Subject: Mobile welding table with shelves

Hello,

We sell tools to small workshops and home welders, and we want a light welding table that its owner can roll to the job. We expect to sell 3,000 a year. Factory cost should stay below 60 euros.

The worktop should measure at least 700 x 450 mm, at a standing height between 750 and 1,000 mm. It must carry 200 kg spread evenly, with no lasting bend and no more than 5 mm of sag. A 150 N sideways push at the top should sway it by 10 mm at most.

Our customers already own clamps and stops for the 16 mm system: holes of 16.0 to 16.2 mm at 50 mm pitch. The clamps are tightened by M16 nuts underneath, which need 20 mm clear around the hole's axis. Some clamps must also slide freely over at least 100 mm. The welder's return clamp goes on the worktop and carries up to 200 A. Expect sparks, spatter and grinding dust in a dry workshop.

The welding machine travels with the table. It weighs up to 30 kg, measures 600 x 300 x 400 mm high, and is loaded from the long side. We also need places for 5 kg of small parts, 4 kg of hand tools and a torch with an 18 mm cable, and 4 kg of screw clamps. The small parts alone must not tip an otherwise empty table.

Floors are smooth concrete. The table must turn on the spot, stay put while in use, pass lengthwise through a 700 mm doorway and park in a bay 1,250 mm long.

It ships by parcel, in a box of at most 1,000 x 650 x 250 mm and 30 kg packed. The buyer puts it together with ordinary hand tools.

Regards,
Purchasing

## Design

## What the loads come to

I design for more than the brief asks: 250 kg on the top (2,450 N), 400 N for the machine, 80 N of small parts, 50 N of tools and 50 N of clamps. That is 3,030 N. The table weighs 24.5 kg, or 241 N, and its ballast of paving slabs 46 kg, or 451 N, so the floor carries 3,722 N.

Three demands pull against each other: a stiff top, a 30 kg parcel and a 60 euro cost. They point to thin steel that gets its depth from folds.

## A stiff top inside a parcel's weight

| Choice | Alternative | Why it loses |
|---|---|---|
| Folded 1.9 mm top with ribs, about 8 kg | Flat 6 mm plate | The plate weighs about 18 kg and brings the table to 35 kg before packing |
| Bolted frame | Welded frame | At 520 x 810 x 870 mm, it can't enter a box 250 mm deep |
| Open angle legs | Square tube | Nuts can't be held inside a closed tube, so each screw needs a threaded insert |
| Screw pairs at two levels | Diagonal braces | On the long side they cross the opening for the machine |
| Parts and tools at the ends | Parts and tools along the sides | 524 + 80 + 206 = 810 mm wide, too much for the doorway |

The top is 520 x 810 mm with a 25 mm skirt. I treat each long skirt, with the 52 mm of unpierced sheet beside it, as a beam over 810 mm. It carries half the load: 1,225 × 810 / 8 = 124,000 N·mm.

With a 14 mm return folded under the skirt, the second moment of area is about 14,100 mm⁴. That gives 154 MPa and 2.9 mm of sag. Without the return, the same beam reaches 298 MPa at only 200 kg, above the 235 MPa yield. The return therefore runs almost the full length.

The sheet can't span the width alone. At 200 kg, a strip 516 mm long sees 155 N·mm per mm of width. Between the holes that is about 380 MPa. Two cross ribs and two end ribs, 23 x 3.04 mm on edge, break up the span.

## Room for clamps and current

The grid has 9 x 14 places at 50 mm. At two opposite corners, rows are joined into slots with 150 and 200 mm of travel. That leaves 108 round holes of 16.1 mm and four slots.

Each rib lies midway between hole lines, so a hole's axis is 25 − 1.52 = 23.5 mm from the rib's face. The end ribs sit 25 mm off the middle, on the side away from the end slot.

The top and its ribs stay bare steel, because powder would insulate them from the return clamp and zinc would give off fumes under the arc. Oil keeps the rust off. The other made pieces are powder coated.

## Standing square without braces

Each leg is a 50 x 50 x 1.9 mm angle wrapped around the corners of top and shelf. Four M6 screws hold it at each level, two in each flange, with 490 mm between levels. The pans' corners are welded shut, so both rims brace the leg.

At the top, each screw carries 2,450 / 16 = 153 N. Tightened to 10 N·m, it clamps with about 10 / (0.2 × 0.006) = 8.3 kN, so friction holds the joint.

The legs end 1.5 mm below the working face. The screws can shift by 1 mm in their two 7 mm holes, so a leg can't rise above the work surface.

The machine's opening is 714 mm between the legs and 464 mm from shelf rim to skirt.

With the wheels turned inward, the table tips sideways about a line 215 mm from its middle. To withstand 150 N at the top it must weigh 150 × 870 / 215 = 607 N, and empty it has only 241 N. Two ballast rails therefore run between the legs, 110 mm above the floor. On their 40 mm ledges the buyer lays two paving slabs of 500 x 500 x 40 mm, one on the other and midway between the legs, about 46 kg together. Each rail then sees 113 × 257 = 29,000 N·mm, or about 80 MPa. The legs' end flanges stop both slabs lengthwise, and the rails' backs stop the lower one sideways. The upper one lies 12 mm above those backs, so the buyer beds it on dabs of construction adhesive, or a knock could slide it out.

## Small parts at one end, tools at the other

The tray projects 206 mm on two brackets. The rack projects 80 mm at the opposite end. Its slots are 20 mm wide, and one runs out through the lip so that a torch cable enters sideways. Below the rack, a rail offers clamps a ledge that stands 29.6 mm beyond the legs.

With the tray-end wheels turned inward, the tipping line is 360 mm from the middle. The tray's 80 N at its outer edge gives 80 × 0.253 = 20 N·m. The tray draws the empty table's balance point about 20 mm outward, so the table resists with about 241 × 0.34 = 82 N·m.

## Castors and their plates

I buy four swivel castors with 50 mm wheels, M10 stems and a 150 kg rating. The pedal on each locks wheel and swivel together, since a wheel brake alone would let the stem circle its wheel at 21 mm. By the usual rule that three carry everything, each takes 3,722 / 3 = 1,241 N, or 126 kg. The stem passes through a 4.76 mm plate welded into the leg.

## Pieces and how they are made

At 3,000 a year, laser cutting and a press brake avoid a dedicated die for each large piece. Only the foot plate, at 12,000 a year, gets one. All made pieces are S235 steel.

| Piece | Sheet, finish | Process | What it asks of the shape |
|---|---|---|---|
| Top | 1.9 mm, bare and oiled | Laser, bend, weld corners | Corner reliefs |
| Cross and end ribs | 3.04 mm, bare and oiled | Laser, weld to top | Raked ends, which let the cross ribs pass over the returns |
| Rack and tray legs | 1.9 mm, black powder | Laser, one bend | Both flanges alike, so no left and right |
| Foot plate | 4.76 mm, black powder | Blank and pierce in one stroke | Rounded corners |
| Shelf | 1.52 mm, blue powder | Laser, bend, weld corners | Corner reliefs |
| Tool rack | 1.9 mm, blue powder | Laser, two bends | Open slot cut right through the bend |
| Clamp rail | 1.52 mm, blue powder | Laser, one bend | Ledge notched at both ends |
| Ballast rails | 1.9 mm, blue powder | Laser, one bend | Both ends alike, so no left and right |
| Tray | 1.21 mm, blue powder | Laser, four bends | Flat floor for spot welds |
| Brackets | 1.52 mm, blue powder | Laser, two bends | Seat wide enough for spot welds |

Forty-four M6 x 12 screws and forty-four serrated flange nuts hold the frame and fittings. One size throughout keeps buying and assembly simple.

## Building it from the box

1. The factory welds ribs to top, foot plates to legs and brackets to tray, then oils the top and coats the rest.
2. The buyer lays the top face down and screws on the two rack legs.
3. The shelf is stood in those legs and screwed on. The tray legs follow.
4. The clamp rail goes behind the rack legs, then the castors go on. A ballast rail follows inside the legs of each long side; fitted earlier, its ledge would bar the way to the castors' nuts.
5. The frame is squared on a flat floor and tightened. Rack and tray follow. The paving slabs come last, one at a time, the upper one on dabs of construction adhesive, and the manual must ask for them before the table is used.

A small socket on an extension bar reaches the nuts behind the returns.

## Check against the brief

| Target | Verdict |
|---|---|
| Worktop and height | Met: 810 x 520 mm, 870 mm high |
| 200 kg, no lasting bend, 5 mm sag | To be tested; the skirt estimate at 250 kg is 154 MPa and 2.9 mm |
| Sway of 10 mm at 150 N | Missed until the buyer has laid in the slabs: with the wheels turned inward, a push across the empty table tips it from 241 × 215 / 870 = 60 N. With the slabs it tips from (241 + 451) × 215 / 870 = 171 N, and the sway is to be tested; estimate 3 mm at 200 N, 7 mm if the joints slip. Purchasing must still agree that the owner buys the slabs |
| 16 mm system | Met for nutted clamps: 16.1 ± 0.1 mm at 50 mm, 23.5 mm clear. Stops are to be tested, as 1.9 mm of sheet barely guides their stems; if they tilt, some holes need guide rings welded on underneath |
| Sliding clamps | Travel met at 150 and 200 mm; free sliding in slots only 16.1 mm wide to be tested |
| Return current of 200 A | To be tested; the top is conductive |
| Sparks, spatter and grinding dust | Missed: they fall through the top's holes and slots onto the machine, and the model has no guard. A steel cover above the machine, clear of its vents, must be added before release |
| Machine's size | Met: opening 714 x 464 mm, shelf 517 mm deep inside |
| Machine, parts, tools and clamps by weight | To be tested at 400, 80, 50 and 50 N |
| Torch cable | Met: 20 mm open slot |
| No tipping from small parts | Met: 20 against about 82 N·m, at 80 N |
| Turns on the spot, stays put | Turning met with four swivels; staying put to be tested with wheel and swivel locked on all four castors. At a friction of 0.3, the empty table with its slabs holds 692 × 0.3 = 208 N against the 150 N push |
| 700 mm doorway | Met: 608 mm with all pedals turned outward |
| 1,250 mm bay | Met: 1,100 mm |
| Box size | Met: the large pieces stack within 810 x 520 x 188 mm; with the ballast rails beside them and the castors at one end, that becomes 905 x 560 x 188 mm |
| 30 kg packed | To be checked: packing, the cover still to be added above the machine, and whatever the castors weigh beyond the 0.28 kg reckoned for each, must stay below 5.4 kg together. The slabs don't travel in the box |
| Hand tools | Met: screwdriver, spanners and socket |
| 60 euros at 3,000 a year | Not costed; served by thin folded sheet, legs without handedness, one frame screw size and bought castors, but the ballast rails, the locking castors and the cover still to be added raise it. Quotes for pieces, coating, castors and packing must settle it before release |

These weak spots stay open. I have to ask Purchasing whether warnings in the manual will do, or the pieces must change:

- The thin top suits nutted clamps. Clamps that lock by tilting, or ball-lock bolts made for 12 mm plate, won't hold.
- The slotted corners have no rib. I estimate they bear only about 450 N on a 100 x 100 mm patch, to be tested.
- The rack's lip beside the open slot may yield from about 90 N.
- If an uneven floor leaves a diagonal pair carrying everything, each castor sees 3,722 / 2 = 1,861 N, above its rating. Full load is for flat floors, and the manual must say so, unless castors rated for 200 kg replace these. The castors' supplier has yet to confirm 150 kg together with the 70 mm height, M10 stem and 21 mm trail used here; more trail would move the tipping line inward.
- With the wheels turned inward, about 241 × 215 / 45 = 1,150 N on a long edge tips the empty table. It isn't a seat. The slabs raise this to (241 + 451) × 215 / 45 = 3,300 N.
- The bare top keeps in a dry workshop only if its owner oils it now and then, and it must be wiped dry before welding. The screws in its skirt are still zinc plated, and zinc gives off fumes when overheated, so the workshop must be ventilated.
- Small wheels don't climb kerbs.

design.py (build123d, millimetres) builds the pieces and their assembly, and ends with product, the parts list, where each made piece names the folder of its shop programs. Its other words: bodies: what moves as one, the first standing still; joins: how the copies of a body hold; joints: a tree, each at 0 in the pose drawn; stops: copies that meet at the end of a range; rolls: how it runs on the floor; order: each copy with the way it comes from, and how far; show: about six seconds of the product at work; along: threaded on before the wire is fixed; carries: the load of its use; yearly: how many are made in a year; spec: the ratings, loads, sizes and flows of such a product; turn: leaves its place by turning; tolerances: datums, sizes and fits that matter, by piece.

FILE: design.py
"""Mobile welding table with a shelf, a side tray, a tool rack, a clamp rail and ballast rails."""
from build123d import *


SHEET = 1.52
TRAY_SHEET = 1.21  # 18 gauge
HEAVY_SHEET = 1.9  # 14 gauge: top, legs, rack and ballast rails
BEND_R = 2  # inside, on every bend
RELIEF = 1  # corner reliefs reach so far past the bend zone, and end round in the pans
EDGE_R = 2  # exposed corners
SCREW_HOLE = 7  # ISO 273 coarse for M6: the holes line up across two bends and two coats
WIDE_HOLE = 9  # under a nut's flange, takes up the play between two legs

WIDTH, LENGTH, HEIGHT = 520, 810, 870
SKIRT = 25
CORNER_GAP = 0.5  # top and shelf are TIG welded shut here, so both rims brace each leg; beads left out
RETURN, RETURN_LENGTH = 14, LENGTH - 2 * (HEAVY_SHEET + CORNER_GAP)  # under the long skirts, full length to leave no notch
GRID, GRID_HOLE = 50, 16.1  # 16 mm welding table system: 16 +0.2 at 50, here in thin sheet for nutted clamps
COLUMNS, ROWS = 9, 14
END_SLOT, SIDE_SLOT = 3 * GRID, 4 * GRID
RIB_SHEET, RIB_DEPTH, RIB_TIP, RIB_RAKE, RIB_SNIPE = 3.04, 23, 18, 50, 3  # 11 gauge
RIB_X, RIB_Y, RIB_GAP = GRID / 2, GRID, 0.5  # midway between holes, which leaves 47 across for a clamp's nut
CROSS_RIB = round(WIDTH - 2 * HEAVY_SHEET - 2 * RIB_GAP)
END_RIB = round(LENGTH / 2 - HEAVY_SHEET - RIB_Y - RIB_SHEET / 2 - RIB_GAP)

CASTOR_HEIGHT = 70
LEG, LEG_DROP = 50, 1.5  # the legs end below the working face by more than the screws' play
LEG_LENGTH = HEIGHT - LEG_DROP - CASTOR_HEIGHT
LEG_X, LEG_Y = WIDTH / 2 + HEAVY_SHEET, LENGTH / 2 + HEAVY_SHEET  # heel of the angle
GAUGE, OUTER_GAUGE = 25, 41  # hole lines, from the heel
BOLT_X, BOLT_Y = LEG_X - GAUGE, LEG_Y - GAUGE
RIM_HOLE = SKIRT / 2  # from a pan's outer face
FOOT, FOOT_SHEET, FOOT_R = 48, 4.76, 3
STEM_HOLE = 10.5  # takes the castor's M10 stem and leaves a seat for its collar
STEM_X, STEM_Y = (WIDTH - FOOT) / 2, (LENGTH - FOOT) / 2

SHELF_Z, SHELF_RIM = 355, 26

RACK_Z, RACK_DEPTH, RACK_BACK, RACK_LIP, RACK_BOLT = 757, 80, 25, 15, 13.5
RACK_LINE = 29  # tool holes and slot ends, from the back
RACK_HOLES = [(-224, 16), (-174, 14), (224, 7)]  # place, diameter
RACK_SLOTS, RACK_PITCH, RACK_FIRST = 5, 70, -110
RACK_SLOT_WIDTH = 20
RACK_SLOT_RUN = 30

RAIL_Z, RAIL_BACK, RAIL_LEDGE, RAIL_HOLE = 555, 30, 33, 17
RAIL_LENGTH = 500
LEDGE_LENGTH = 420

BALLAST_Z, BALLAST_LEDGE, BALLAST_LENGTH = 110, 40, 800  # above the castors' stems; a slab 500 wide keeps at least 22 on each ledge

TRAY_Z, TRAY_DEPTH, TRAY_RIM, TRAY_GAP, TRAY_HOLE = 568, 205, 25, 1.5, 17
TRAY_CLEAR = 1  # off the legs, so that the brackets seat however the welds pull
BRACKET_X, BRACKET_LENGTH, BRACKET_HEEL, BRACKET_TIP = 259, 205, 112, 45
BRACKET_SEAT, BRACKET_BACK = 25, 35  # flanges
BRACKET_BOLTS = (16, 92)  # below the seat
BRACKET_HOLES = [(40, 45), (95, 35), (140, 25), (180, 15)]  # place, diameter
BRACKET_MARGIN = 22  # above those holes
SPARE_SLOT_Z, SPARE_SLOT = 590, 17

SCREW_D, SCREW_LENGTH = 6, 12
STEM_D, STEM_LENGTH, STEM_FLATS = 10, 25, 17

WHEEL_R, WHEEL_WIDTH, CORE_R, GUARD_R, HUB_WIDTH = 25, 20, 18, 13, 17.6
TRAIL, AXLE_D, RIVET_D, PLAY = 21, 6, 4, 0.1
FORK_WIDTH, FORK_WALL, CROWN_R, CROWN_Z, RACE = 29, 2.5, 19, 61, 2  # leaves 7 for a spanner under the foot plate
FORK_ROOM = FORK_WIDTH - 2 * FORK_WALL
AXLE, PIVOT, SHOE_RIVET = Vector(TRAIL, WHEEL_R), Vector(37, 54.5), Vector(23, 54.5)  # seen from the side
PEDAL_REACH, PEDAL_SWING, PEDAL_BITE = 31, 30, 0.3


def bent_section(corners, sheet):
    """A folded strip, from the corners of its outside, anticlockwise."""
    with BuildSketch() as section:
        with BuildLine():
            FilletPolyline(*corners, radius=BEND_R + sheet)
            offset(amount=sheet, side=Side.LEFT)
        make_face()
    return section.sketch


def relief(sheet):
    return sheet + BEND_R + RELIEF


def pan(width, length, rim, sheet, gap, bolted=True):
    """A pan with four rims folded up and relieved corners."""
    with BuildPart() as part:
        with BuildSketch():
            outline = Rectangle(width, length)
        extrude(amount=rim)
        fillet(part.edges().group_by(Axis.Z)[0], BEND_R + sheet)
        with BuildPart(mode=Mode.SUBTRACT) as hollow:
            with BuildSketch(Plane.XY.offset(sheet)):
                Rectangle(width - 2 * sheet, length - 2 * sheet)
            extrude(amount=rim)
            fillet(hollow.edges().group_by(Axis.Z)[0], BEND_R)
        with BuildPart(mode=Mode.SUBTRACT) as reliefs:
            with Locations(*outline.vertices()):
                Box(*[2 * relief(sheet)] * 3)
            fillet(reliefs.edges(), RELIEF)
        with Locations(*outline.vertices()):
            Box(2 * (sheet + gap), 2 * (sheet + gap), 2 * rim, mode=Mode.SUBTRACT)
        if bolted:
            for plane, heel in ((Plane.XZ, LEG_X), (Plane.YZ, LEG_Y)):
                with BuildSketch(plane):
                    with Locations([(u, RIM_HOLE) for u in rim_holes(heel)]):
                        Circle(SCREW_HOLE / 2)
                extrude(amount=length, both=True, mode=Mode.SUBTRACT)
    return part.part


def rim_holes(heel):
    return [side * (heel - gauge) for side in (-1, 1) for gauge in (GAUGE, OUTER_GAUGE)]


def top_pattern():
    """The hole grid; at two opposite corners, two runs of holes are joined into slots."""
    x, y = (COLUMNS - 1) * GRID / 2, (ROWS - 1) * GRID / 2
    with BuildSketch() as pattern:
        with GridLocations(GRID, GRID, COLUMNS, ROWS):
            Circle(GRID_HOLE / 2)
        with PolarLocations(0, 2):
            with Locations((x - GRID - END_SLOT / 2, -y)):
                SlotCenterToCenter(END_SLOT, GRID_HOLE)
            with Locations((x, SIDE_SLOT / 2 - y)):
                SlotCenterToCenter(SIDE_SLOT, GRID_HOLE, rotation=90)
    return pattern.sketch


def make_top():
    """Working face on z = 0, skirt down."""
    blank, pattern = pan(WIDTH, LENGTH, SKIRT, HEAVY_SHEET, CORNER_GAP), top_pattern()
    lip = bent_section([(WIDTH / 2 - RETURN, -SKIRT), (WIDTH / 2, -SKIRT), (WIDTH / 2, relief(HEAVY_SHEET) - SKIRT)], HEAVY_SHEET)
    with BuildPart() as top:
        add(blank, rotation=(0, 180, 0))
        with Locations((0, 0, -SKIRT)):
            Box(WIDTH, RETURN_LENGTH, 2 * relief(HEAVY_SHEET), mode=Mode.SUBTRACT)
        for side in (Plane.XZ, Plane.XZ.rotated((0, 0, 180))):
            extrude(side * lip, RETURN_LENGTH / 2, both=True)
        extrude(pattern, HEAVY_SHEET, dir=(0, 0, -1), mode=Mode.SUBTRACT)
    return top.part


def rib(length):
    """A strip on edge under the top, clear of holes and slots. Its ends pass over the returns and leave drains in the corners."""
    with BuildPart() as part:
        with BuildSketch() as side:
            Rectangle(length, RIB_TIP, align=(Align.CENTER, Align.MIN))
            chamfer(side.vertices().group_by(Axis.Y)[0], RIB_SNIPE)
            Polygon((-length / 2, RIB_TIP), (length / 2, RIB_TIP), (length / 2 - RIB_RAKE, RIB_DEPTH), (RIB_RAKE - length / 2, RIB_DEPTH), align=None)
        extrude(amount=RIB_SHEET / 2, both=True)
    return part.part


def make_cross_rib():
    return rib(CROSS_RIB)


def make_end_rib():
    return rib(END_RIB)


def leg_pattern(tray_end):
    """The holes of one flange, from the heel and the lower end."""
    heights = [TRAY_Z - drop for drop in BRACKET_BOLTS] if tray_end else [RACK_Z + RACK_BOLT]
    with BuildSketch() as pattern, Locations((0, -CASTOR_HEIGHT)):
        with Locations([(u, z) for u in (GAUGE, OUTER_GAUGE) for z in (HEIGHT - RIM_HOLE, SHELF_Z + RIM_HOLE)] + [(GAUGE, BALLAST_Z + RAIL_HOLE)]):
            Circle(SCREW_HOLE / 2)
        with Locations([(GAUGE, z) for z in heights]):
            Circle(WIDE_HOLE / 2)
        if tray_end:
            with Locations((GAUGE, SPARE_SLOT_Z)):
                SlotOverall(SPARE_SLOT, WIDE_HOLE, rotation=90)
        else:
            with Locations((GAUGE, RAIL_Z + RAIL_HOLE)):
                SlotOverall(WIDE_HOLE, SCREW_HOLE, rotation=90)  # narrow, to seat the rail screw's head; the spare one too
    return pattern.sketch


def leg(tray_end):
    """An equal angle with its heel on the z axis. Both flanges are alike, so it fits left and right."""
    section, pattern = bent_section([(0, LEG), (0, 0), (LEG, 0)], HEAVY_SHEET), leg_pattern(tray_end)
    with BuildPart() as part:
        extrude(section, LEG_LENGTH, dir=(0, 0, 1))
        fillet(part.edges().group_by(Axis.Z)[-1].group_by(SortBy.LENGTH)[0], EDGE_R)
        for flange in (Plane.XZ, Plane.YZ):
            extrude(flange * pattern, HEAVY_SHEET, both=True, mode=Mode.SUBTRACT)
    return part.part


def make_rack_leg():
    return leg(tray_end=False)


def make_tray_leg():
    return leg(tray_end=True)


def make_foot_plate():
    with BuildPart() as plate:
        with BuildSketch():
            RectangleRounded(FOOT, FOOT, FOOT_R)
        extrude(amount=FOOT_SHEET)
        Hole(STEM_HOLE / 2)
    return plate.part


def make_shelf():
    return pan(WIDTH, LENGTH, SHELF_RIM, SHEET, CORNER_GAP)


def make_tray():
    blank = pan(WIDTH, TRAY_DEPTH, TRAY_RIM, TRAY_SHEET, TRAY_GAP, bolted=False)
    with BuildPart() as tray:
        add(blank)
        fillet(tray.edges().group_by(Axis.Z)[-1].group_by(SortBy.LENGTH)[0], EDGE_R)
        with BuildSketch(Plane.XZ), Locations((-BOLT_X, TRAY_HOLE), (BOLT_X, TRAY_HOLE)):  # spare, behind the legs' slots
            Circle(SCREW_HOLE / 2)
        extrude(amount=TRAY_DEPTH, mode=Mode.SUBTRACT)
    return tray.part


def rack_pattern():
    """Openings of the rack's floor. The first slot runs out through the lip, for a torch or its cable."""
    with BuildSketch() as pattern:
        for x, d in RACK_HOLES:
            with Locations((x, -RACK_LINE)):
                Circle(d / 2)
        for n in range(RACK_SLOTS):
            run = RACK_SLOT_RUN if n else RACK_DEPTH
            with Locations((RACK_FIRST + n * RACK_PITCH, -RACK_LINE - run / 2)):
                SlotCenterToCenter(run, RACK_SLOT_WIDTH, rotation=90)
    return pattern.sketch


def make_tool_rack():
    section = bent_section([(-RACK_DEPTH, RACK_LIP), (-RACK_DEPTH, 0), (0, 0), (0, RACK_BACK)], HEAVY_SHEET)
    pattern = rack_pattern()
    with BuildPart() as rack:
        extrude(Plane.YZ * section, WIDTH / 2, both=True)
        extrude(pattern, RACK_LIP, dir=(0, 0, 1), mode=Mode.SUBTRACT)
        fillet(rack.edges().filter_by(Axis.Y).filter_by_position(Axis.Z, relief(HEAVY_SHEET), RACK_BACK + 1), EDGE_R)
        with BuildSketch(Plane.XZ), Locations((-BOLT_X, RACK_BOLT), (BOLT_X, RACK_BOLT)):
            Circle(SCREW_HOLE / 2)
        extrude(amount=HEAVY_SHEET, mode=Mode.SUBTRACT)
    return rack.part


def make_clamp_rail():
    """The back runs on behind the legs; the ledge stands out between them."""
    section = bent_section([(-RAIL_LEDGE, 0), (0, 0), (0, RAIL_BACK)], SHEET)
    with BuildPart() as rail:
        extrude(Plane.YZ * section, LEDGE_LENGTH / 2, both=True)
        with BuildSketch(Plane.XZ):
            with Locations((0, RAIL_BACK)):
                RectangleRounded(RAIL_LENGTH, RAIL_BACK - relief(SHEET), EDGE_R, align=(Align.CENTER, Align.MAX))
            with Locations((-BOLT_X, RAIL_HOLE), (BOLT_X, RAIL_HOLE)):
                Circle(WIDE_HOLE / 2, mode=Mode.SUBTRACT)
        extrude(amount=SHEET)
        fillet(rail.edges().filter_by(Axis.Z).group_by(Axis.Y)[0], EDGE_R)
    return rail.part


def make_ballast_rail():
    """A ledge between two legs; a pair of them carries the paving slabs."""
    section = bent_section([(-BALLAST_LEDGE, 0), (0, 0), (0, RAIL_BACK)], HEAVY_SHEET)
    with BuildPart() as rail:
        extrude(Plane.YZ * section, BALLAST_LENGTH / 2, both=True)
        fillet(rail.edges().filter_by(Axis.Z).group_by(Axis.Y)[0], EDGE_R)
        with BuildSketch(Plane.XZ), Locations((-BOLT_Y, RAIL_HOLE), (BOLT_Y, RAIL_HOLE)):
            Circle(WIDE_HOLE / 2)
        extrude(amount=HEAVY_SHEET, mode=Mode.SUBTRACT)
    return rail.part


def bracket_web():
    """The flat between a bracket's two bends: x out from the leg, y down from the seat."""
    flat, notch = SHEET + BEND_R, relief(SHEET)
    with BuildSketch() as web:
        Polygon((notch, notch), (notch, flat), (BRACKET_LENGTH, flat), (BRACKET_LENGTH, BRACKET_TIP),
                (notch, BRACKET_HEEL), (flat, BRACKET_HEEL), (flat, notch), align=None)
        fillet(web.vertices().group_by(Axis.X)[-1].sort_by(Axis.Y)[-1], EDGE_R)
        for x, d in BRACKET_HOLES:
            with Locations((x, BRACKET_MARGIN + d / 2)):
                Circle(d / 2, mode=Mode.SUBTRACT)
    return web.sketch


def make_right_bracket():
    """Web on z = 0, seat and back folded up."""
    web, notch = bracket_web(), relief(SHEET)
    seat, back = [bent_section([(0, flange), (0, 0), (notch, 0)], SHEET) for flange in (BRACKET_SEAT, BRACKET_BACK)]
    with BuildPart() as bracket:
        extrude(web, SHEET)
        extrude(Plane.YZ.offset(notch) * seat, BRACKET_LENGTH - notch, dir=(1, 0, 0))
        extrude(Plane.XZ.offset(-notch) * back, BRACKET_HEEL - notch, dir=(0, 1, 0))
        with BuildSketch(Plane.YZ), Locations([(drop, BRACKET_X - BOLT_X) for drop in BRACKET_BOLTS]):
            Circle(SCREW_HOLE / 2)
        extrude(amount=SHEET, mode=Mode.SUBTRACT)
    return bracket.part


def make_left_bracket():
    return mirror(make_right_bracket(), Plane.XZ)


def make_screw():
    """ISO 7045 M6, cross recess."""
    with BuildPart() as screw:
        with BuildSketch(Plane.XZ):
            with BuildLine():
                Polyline((0, 4.6), (0, -SCREW_LENGTH), (SCREW_D / 2, -SCREW_LENGTH), (SCREW_D / 2, 0), (6, 0), (6, 2.6))
                RadiusArc((0, 4.6), (6, 2.6), 10)
            make_face()
        revolve()
        for plane in (Plane.XZ, Plane.YZ):
            with BuildSketch(plane):
                Polygon((-1, 1.2), (1, 1.2), (3.8, 4.8), (-3.8, 4.8), align=None)
            extrude(amount=0.6, both=True, mode=Mode.SUBTRACT)
    return screw.part


def make_lock_nut(d, flats, flange):
    """DIN 6923, one diameter high; the serrated flange locks it."""
    with BuildPart() as nut:
        with BuildSketch():
            Circle(flange / 2)
        extrude(amount=1.5)
        with BuildSketch():
            RegularPolygon(flats / 2, 6, major_radius=False)
        extrude(amount=d)
        Hole(d / 2)
    return nut.part


def make_castor_stem():
    under = CROWN_Z - FORK_WALL - PLAY
    with BuildPart() as stem:
        with BuildSketch(Plane.XY.offset(under)):  # kingpin and stem
            Circle(STEM_D / 2)
        extrude(amount=CASTOR_HEIGHT + STEM_LENGTH - under)
        with BuildSketch(Plane.XY.offset(CROWN_Z + RACE)):  # spanner flats
            RegularPolygon(STEM_FLATS / 2, 6, major_radius=False)
        extrude(amount=CASTOR_HEIGHT - CROWN_Z - RACE)
        with BuildSketch(Plane.XY.offset(under)):  # lower race
            Circle(FORK_ROOM / 2 - 1)
        extrude(amount=-RACE)
    return stem.part


def make_castor_cap():
    with BuildPart() as cap:
        with BuildSketch(Plane.XY.offset(CROWN_Z)):
            Circle(CROWN_R)
        extrude(amount=RACE)
        fillet(cap.edges().sort_by(Axis.Z)[-1], RACE - 0.5)
        with Locations((0, 0, CROWN_Z + RACE)):
            Hole(STEM_D / 2, RACE)
    return cap.part


def make_castor_fork():
    eye, skirt, waist = 8, CROWN_Z - 6, CROWN_Z - 20
    hood = PIVOT.X + 6
    with BuildPart() as fork:
        with BuildSketch(), Locations((CROWN_R, 0)):
            SlotOverall(4 * CROWN_R - 2, FORK_WIDTH)
        extrude(amount=CROWN_Z)
        with BuildSketch(Plane.XZ):  # swivel head
            Polygon((0, waist), (FORK_ROOM / 2 + 1, waist), (CROWN_R, skirt), (CROWN_R, CROWN_Z), (0, CROWN_Z), align=None)
        revolve()
        with BuildSketch(Plane.XZ) as cheek:
            Polygon((-CROWN_R - 4, CROWN_Z), (TRAIL - eye, WHEEL_R - eye), (TRAIL + eye, WHEEL_R - eye), (TRAIL + eye, waist),
                    (hood, waist + 5), (hood, CROWN_Z), align=None)
            fillet(cheek.vertices().group_by(Axis.Y)[0], eye)
        extrude(amount=FORK_WIDTH, both=True, mode=Mode.INTERSECT)
        with BuildSketch(), Locations((CROWN_R, 0)):  # room for the wheel
            SlotOverall(4 * CROWN_R - 2 - 2 * FORK_WALL, FORK_ROOM)
        extrude(amount=CROWN_Z - FORK_WALL, mode=Mode.SUBTRACT)
        for side in (-1, 1):  # thread guards
            with BuildSketch(Plane.XZ.offset(side * FORK_ROOM / 2)), Locations(AXLE):
                Circle(GUARD_R)
            extrude(amount=side * ((HUB_WIDTH - FORK_ROOM) / 2 + PLAY))
        with BuildSketch(Plane.XZ):
            with Locations(AXLE):
                Circle(AXLE_D / 2)
            with Locations(PIVOT, SHOE_RIVET):
                Circle(RIVET_D / 2)
        extrude(amount=FORK_WIDTH, both=True, mode=Mode.SUBTRACT)
        with Locations((0, 0, CROWN_Z)):
            Hole((STEM_D + PLAY) / 2, FORK_WALL)
    return fork.part


def make_castor_pin(d):
    """Axle or rivet, headed on both cheeks."""
    with BuildPart() as pin:
        with BuildSketch(Plane.XZ.offset(FORK_WIDTH / 2)):
            Circle(d / 2 + 2)
        extrude(amount=2)
        fillet(pin.edges().sort_by(Axis.Y)[0], 1.5)
        with BuildSketch(Plane.XZ):
            Circle(d / 2)
        extrude(amount=FORK_WIDTH / 2)
        mirror(about=Plane.XZ)
    return pin.part


def make_castor_hub():
    """The nylon core that the polyurethane tyre is moulded on."""
    with BuildPart() as hub:
        with BuildSketch(Plane.XZ):
            Circle(CORE_R)
            Circle((AXLE_D + PLAY) / 2, mode=Mode.SUBTRACT)
        extrude(amount=HUB_WIDTH / 2, both=True)
        with BuildSketch(Plane.XZ):
            Circle(CORE_R)
            Circle(GUARD_R + 0.5, mode=Mode.SUBTRACT)
        extrude(amount=WHEEL_WIDTH / 2, both=True)
    return hub.part


def make_castor_tyre():
    with BuildPart() as tyre:
        with BuildSketch(Plane.XZ):
            Circle(WHEEL_R)
            Circle(CORE_R, mode=Mode.SUBTRACT)
        extrude(amount=WHEEL_WIDTH / 2, both=True)
        fillet(tyre.edges().filter_by(GeomType.CIRCLE).group_by(SortBy.RADIUS)[-1], 5)
    return tyre.part


def make_castor_pedal():
    """About its pivot. Trodden down, its cam passes dead centre on the tread and its tail stops under the crown."""
    # The spring shoe, which the cam presses on the tread and into the swivel's race, is left out
    top, cam_r, past_centre = CROWN_Z - FORK_WALL - PIVOT.Y, 3, 4
    to_axle = AXLE - PIVOT
    cam = to_axle.normalized() * (to_axle.length - WHEEL_R - cam_r + PEDAL_BITE)
    tail = Vector(-6, top).rotate(Axis.Z, PEDAL_SWING)
    with BuildPart() as pedal:
        with BuildSketch(Plane.XZ):
            Polygon(tail, (-3, -4), (14, -4), (PEDAL_REACH, top - FORK_WALL), (PEDAL_REACH, top), (2, top), align=None)
            with Locations(cam.rotate(Axis.Z, PEDAL_SWING - past_centre)):
                Circle(cam_r)
            Circle((RIVET_D + PLAY) / 2, mode=Mode.SUBTRACT)
        extrude(amount=FORK_ROOM / 2 - PLAY, both=True)
        with Locations((5, 0, top - FORK_WALL)):
            Box(PEDAL_REACH, FORK_ROOM - 2 * FORK_WALL, 2 * top, align=(Align.MIN, Align.CENTER, Align.MAX), mode=Mode.SUBTRACT)
    return pedal.part


CROSS_RIBS = [Location((0, j * RIB_Y, HEIGHT - HEAVY_SHEET), (-90, 0, 0)) for j in (-1, 1)]
END_RIBS = [Location((j * RIB_X, j * (RIB_Y + (RIB_SHEET + END_RIB) / 2), HEIGHT - HEAVY_SHEET), (-90, 90, 0)) for j in (-1, 1)]

# Corners 1 and 2 are at the rack's end, 3 and 4 at the tray's.
CORNERS = [(-1, -1), (1, -1), (1, 1), (-1, 1)]
SWIVELS = [80, -10, 5, 0]  # the way each wheel trails
LEGS = [Location((i * LEG_X, j * LEG_Y, CASTOR_HEIGHT), 90 * n) for n, (i, j) in enumerate(CORNERS)]
FEET = [Pos(i * STEM_X, j * STEM_Y, CASTOR_HEIGHT) for i, j in CORNERS]
BALLAST_RAILS = [Location((i * WIDTH / 2, 0, BALLAST_Z), -90 * i) for i in (-1, 1)]
CASTORS = [Location((i * STEM_X, j * STEM_Y, 0), turn) for (i, j), turn in zip(CORNERS, SWIVELS)]
WHEELS, PEDALS, SHOE_RIVETS = [[at * Pos(p.X, 0, p.Y) for at in CASTORS] for p in (AXLE, PIVOT, SHOE_RIVET)]

BOLTS = []  # what it holds, the seat of its head, the way the head faces, the grip
for held, z, grip in (("top", HEIGHT - RIM_HOLE, 2 * HEAVY_SHEET), ("shelf", SHELF_Z + RIM_HOLE, HEAVY_SHEET + SHEET)):
    BOLTS += [(held, (x, j * LEG_Y, z), (0, j, 0), grip) for j in (-1, 1) for x in rim_holes(LEG_X)]
    BOLTS += [(held, (i * LEG_X, y, z), (i, 0, 0), grip) for i in (-1, 1) for y in rim_holes(LEG_Y)]
for x in (-BOLT_X, BOLT_X):
    BOLTS += [("rail", (x, -LEG_Y, RAIL_Z + RAIL_HOLE), (0, -1, 0), HEAVY_SHEET + SHEET)]
    BOLTS += [("rack", (x, -LEG_Y - HEAVY_SHEET, RACK_Z + RACK_BOLT), (0, -1, 0), 2 * HEAVY_SHEET)]
    BOLTS += [("tray", (x, LEG_Y + SHEET, TRAY_Z - drop), (0, 1, 0), HEAVY_SHEET + SHEET) for drop in BRACKET_BOLTS]
BOLTS += [("ballast", (i * LEG_X, j * BOLT_Y, BALLAST_Z + RAIL_HOLE), (i, 0, 0), 2 * HEAVY_SHEET) for i in (-1, 1) for j in (-1, 1)]

if __name__ == "__main__":
    rack_leg, tray_leg, foot_plate = make_rack_leg(), make_tray_leg(), make_foot_plate()
    cross_rib, end_rib, ballast_rail = make_cross_rib(), make_end_rib(), make_ballast_rail()
    screw, nut, stem_nut = make_screw(), make_lock_nut(SCREW_D, 10, 14.2), make_lock_nut(STEM_D, 15, 21.8)
    stem, cap, pedal = make_castor_stem(), make_castor_cap(), make_castor_pedal()
    fork = make_castor_fork()
    axle, rivet, hub, tyre = make_castor_pin(AXLE_D), make_castor_pin(RIVET_D), make_castor_hub(), make_castor_tyre()
    assembly = Compound(children=[
        Location((0, 0, HEIGHT)) * make_top(),  # Top-1
        *[at * cross_rib for at in CROSS_RIBS],  # Cross rib
        *[at * end_rib for at in END_RIBS],  # End rib
        *[at * rack_leg for at in LEGS[:2]],  # Rack leg
        *[at * tray_leg for at in LEGS[2:]],  # Tray leg
        *[at * foot_plate for at in FEET],  # Foot plate
        Location((0, 0, SHELF_Z)) * make_shelf(),  # Shelf-1
        Location((0, -LEG_Y, RACK_Z)) * make_tool_rack(),  # Tool rack-1
        Location((0, SHEET - LENGTH / 2, RAIL_Z)) * make_clamp_rail(),  # Clamp rail-1
        *[at * ballast_rail for at in BALLAST_RAILS],  # Ballast rail
        Location((0, LEG_Y + TRAY_CLEAR + TRAY_DEPTH / 2, TRAY_Z)) * make_tray(),  # Tray-1
        Location((-BRACKET_X, LEG_Y, TRAY_Z), (0, 90, 90)) * make_left_bracket(),  # Left bracket-1
        Location((BRACKET_X, LEG_Y, TRAY_Z), (0, -90, 90)) * make_right_bracket(),  # Right bracket-1
        *[Plane(seat, z_dir=way).location * screw for _, seat, way, _ in BOLTS],  # Screw
        *[Plane(seat, z_dir=-Vector(way)).offset(grip).location * nut for _, seat, way, grip in BOLTS],  # Lock nut
        *[at * Pos(Z=FOOT_SHEET) * stem_nut for at in FEET],  # Stem lock nut
        *[at * stem for at in CASTORS],  # Castor stem
        *[at * cap for at in CASTORS],  # Castor cap
        *[at * fork for at in CASTORS],  # Castor fork
        *[at * axle for at in WHEELS],  # Castor axle
        *[at * hub for at in WHEELS],  # Castor hub
        *[at * tyre for at in WHEELS],  # Castor tyre
        *[at * pedal for at in PEDALS],  # Castor pedal
        *[at * rivet for at in PEDALS + SHOE_RIVETS],  # Castor rivet
    ])


UP, DOWN, ENDS, SIDES = (0, 0, 1), (0, 0, -1), [(0, -1, 0), (0, 1, 0)], [(-1, 0, 0), (1, 0, 0)]


def put(copies, way, travel=60):
    return {"put": copies, "from": way, "travel": travel}


def bolt_up(what, corners=CORNERS):
    """Screws from outside, then their nuts from inside; a 1/4 in socket on an extension bar reaches those behind the returns."""
    steps = []
    for side in ENDS + SIDES:
        numbers = [n for n, (held, (x, y, _), way, _) in enumerate(BOLTS, 1) if (held, way) == (what, side) and (x / abs(x), y / abs(y)) in corners]
        path = [Vector(side) * -20, (0, 0, -60 if what == "top" else 30), Vector(side) * -100]
        steps += [put([f"Screw-{n}" for n in numbers], side, 20), {"put": [f"Lock nut-{n}" for n in numbers], "path": path}]
    return [step for step in steps if step["put"]]


def fit_leg(n, *pans):
    corner = CORNERS[n - 1]
    return [put([f"@leg {n}"], (*corner, 0)), *[step for what in pans for step in bolt_up(what, [corner])]]


def thread(male, d, pitch, start, end):
    return [{"male": male, "d": d, "pitch": pitch, "from": [0, 0, start], "to": [0, 0, end]}]


STEEL, BARE, ZINC, BLACK, BLUE = "mild steel S235", "steel", "zinc steel", "black paint", "#2c44a8 paint"
# The top and its ribs are oiled, as zinc would give off fumes under the arc, and the paints are powder coats
MADE = {"Top": BARE, "Cross rib": BARE, "End rib": BARE, "Rack leg": BLACK, "Tray leg": BLACK, "Foot plate": BLACK,
        "Shelf": BLUE, "Tool rack": BLUE, "Clamp rail": BLUE, "Ballast rail": BLUE, "Tray": BLUE, "Left bracket": BLUE, "Right bracket": BLUE}
CASTOR_PARTS = {
    "stem": {"material": "steel", "finish": ZINC,
             "threads": thread(True, STEM_D, 1.5, CASTOR_HEIGHT, CASTOR_HEIGHT + STEM_LENGTH)},
    "cap": {"material": "steel", "finish": BLACK},
    "fork": {"material": "steel", "finish": BLACK},
    "axle": {"material": "steel", "finish": ZINC},
    "hub": {"material": "PA6", "finish": "#d8c8a8 plastic"},
    "tyre": {"material": "rubber PU", "finish": "black rubber"}}
CASTOR_PARTS |= {"pedal": CASTOR_PARTS["fork"], "rivet": CASTOR_PARTS["axle"]}
CASTOR = "swivel castor 50 mm, M10 x 25 stem, 150 kg, with wheel and swivel lock"  # three carry the fully loaded table at 126 kg each
RIB_COPIES = ["Cross rib-1", "Cross rib-2", "End rib-1", "End rib-2"]
LEG_COPIES = ["Rack leg-1", "Rack leg-2", "Tray leg-1", "Tray leg-2"]
CASTOR_COPIES = ["Castor {}-1", "Castor {}-2", "Castor {}-3", "Castor {}-4"]

bodies, joints, stops, fit_castors = {"frame": ["Top-1"]}, [], [], []
for n, (name, swivel, wheel, pivot) in enumerate(zip(CASTOR_COPIES, CASTORS, WHEELS, PEDALS), 1):
    its = name.format
    unit = {f"fork {n}": [its("fork"), its("axle"), its("rivet"), f"Castor rivet-{n + 4}"],
            f"wheel {n}": [its("hub"), its("tyre")], f"pedal {n}": [its("pedal")]}
    joints += [{"name": f"swivel {n}", "type": "hinge", "on": "frame", "moves": f"fork {n}", "at": swivel.position + (0, 0, CROWN_Z), "axis": UP},
               {"name": f"wheel {n}", "type": "hinge", "on": f"fork {n}", "moves": f"wheel {n}", "at": wheel.position, "axis": wheel.y_axis.direction}]
    joints += [{"name": f"brake {n}", "type": "hinge", "on": f"fork {n}", "moves": f"pedal {n}", "at": pivot.position,
                "axis": pivot.y_axis.direction, "range": [0, PEDAL_SWING],
                "holds_by": [its("pedal"), its("fork")]}]  # the castor's own spring shoe holds it on and off
    stops += [{"joint": f"brake {n}", "at": end, "between": [its("pedal"), its("fork")]} for end in (0, PEDAL_SWING)]
    bodies |= unit
    fit_castors += [put(sum(unit.values(), [its("stem"), its("cap")]), DOWN),
                    {"put": [f"Stem lock nut-{n}"], "path": [(0, 0, 30), swivel.position * -0.3]}]

product = {
    "name": "Mobile welding table with shelves",
    "yearly": 3000,
    "pieces": {
        **{name: {"folder": name.lower().replace(" ", "_"), "material": STEEL, "finish": finish} for name, finish in MADE.items()},
        "Screw": {"bought": "ISO7045 M6x12", "finish": ZINC},  # class 8.8, tightened at the nut to 10 Nm
        "Lock nut": {"bought": "DIN 6923 M6 serrated flange nut", "material": "steel", "finish": ZINC,
                     "threads": thread(False, SCREW_D, 1, 0, SCREW_D)},
        "Stem lock nut": {"bought": "DIN 6923 M10 serrated flange nut, black", "material": "steel", "finish": "blackened steel",
                          "threads": thread(False, STEM_D, 1.5, 0, STEM_D)},
        **{f"Castor {part}": {"bought": CASTOR, **words} for part, words in CASTOR_PARTS.items()}},
    "bodies": bodies,
    "joins": [*[[name, "Top-1", "weld"] for name in RIB_COPIES],  # 2 mm MIG stitches between the holes, ends welded to the skirts
              *[[f"End rib-{n}", f"Cross rib-{n}", "weld"] for n in (1, 2)],  # MIG fillets
              *[[f"Foot plate-{n}", name, "weld"] for n, name in enumerate(LEG_COPIES, 1)],  # MIG fillets inside the angle
              ["Left bracket-1", "Tray-1", "weld"], ["Right bracket-1", "Tray-1", "weld"]],  # spot welds
    "joints": joints,
    "stops": stops,
    "rolls": {"along": [-1, 0, 0], "wheels": [[f"wheel {n}", name.format("tyre")] for n, name in enumerate(CASTOR_COPIES, 1)]},
    "order": [  # the groups are welded and finished at the works
        {"group": "top", "steps": [  # a jig pegged in the fixture holes places the ribs and holds the sheet flat
            {"put": ["Top-1"]},
            *[{**put([name], DOWN), "turn": {"at": at.position, "axis": UP, "angle": 20}} for name, at in zip(RIB_COPIES, CROSS_RIBS)],
            put(RIB_COPIES[2:], DOWN)]},
        *[{"group": f"leg {n}", "steps": [{"put": [f"Foot plate-{n}"]}, put([name], UP)]} for n, name in enumerate(LEG_COPIES, 1)],
        {"group": "tray", "steps": [{"put": ["Tray-1"]}, put(["Left bracket-1", "Right bracket-1"], DOWN)]},
        {"put": ["@top"]}, *fit_leg(1, "top"), *fit_leg(2, "top"),  # the buyer starts with the top face down,
        put(["Shelf-1"], (0, 1, 0), LENGTH), *bolt_up("shelf", CORNERS[:2]),  # then lays these legs on blocks and stands the shelf in them
        *fit_leg(3, "top", "shelf"), *fit_leg(4, "top", "shelf"),
        put(["Clamp rail-1"], (0, 1, 0), 100), *bolt_up("rail"),
        *fit_castors,  # before the ballast rails, whose ledges cover the stems
        put(["Ballast rail-1"], (1, 0, 0), 100), *bolt_up("ballast", CORNERS[::3]),
        put(["Ballast rail-2"], (-1, 0, 0), 100), *bolt_up("ballast", CORNERS[1:3]),
        put(["Tool rack-1"], (0, -1, 0)), *bolt_up("rack"),
        put(["@tray"], (0, 1, 0)), *bolt_up("tray")],
    "show": [{"move": {f"swivel {n}": -turn for n, turn in enumerate(SWIVELS, 1) if turn}, "seconds": 1},
             {"move": {"roll": 400}, "seconds": 3},
             *[{"move": {f"brake {n}": PEDAL_SWING}, "seconds": 1} for n in range(1, 5)]],
    # The top's 250 kg is spread evenly
    "carries": [{"on": ["Top-1"], "newtons": 2450}, {"on": ["Shelf-1"], "newtons": 400}, {"on": ["Tray-1"], "newtons": 80},
                {"on": ["Tool rack-1"], "newtons": 50}, {"on": ["Clamp rail-1"], "newtons": 50},
                {"on": ["Ballast rail-1", "Ballast rail-2"], "newtons": 451}],  # two paving slabs, 500 x 500 x 40
    "tolerances": {"Top": {"features": [{"at": [0, GRID / 2, -HEAVY_SHEET / 2], "d": GRID_HOLE, "size": [-0.1, 0.1]}]}},
    "spec": {"size": [2 * LEG_Y + RACK_DEPTH + TRAY_CLEAR + TRAY_DEPTH, None, HEIGHT],
             "grams": 24550,
             # The system's holes and pitch but not its 12 mm plate: nutted clamps hold, ball-lock bolts don't
             "mates": [["Top-1", "weld table 16", [0, GRID / 2, HEIGHT], UP]]},
}
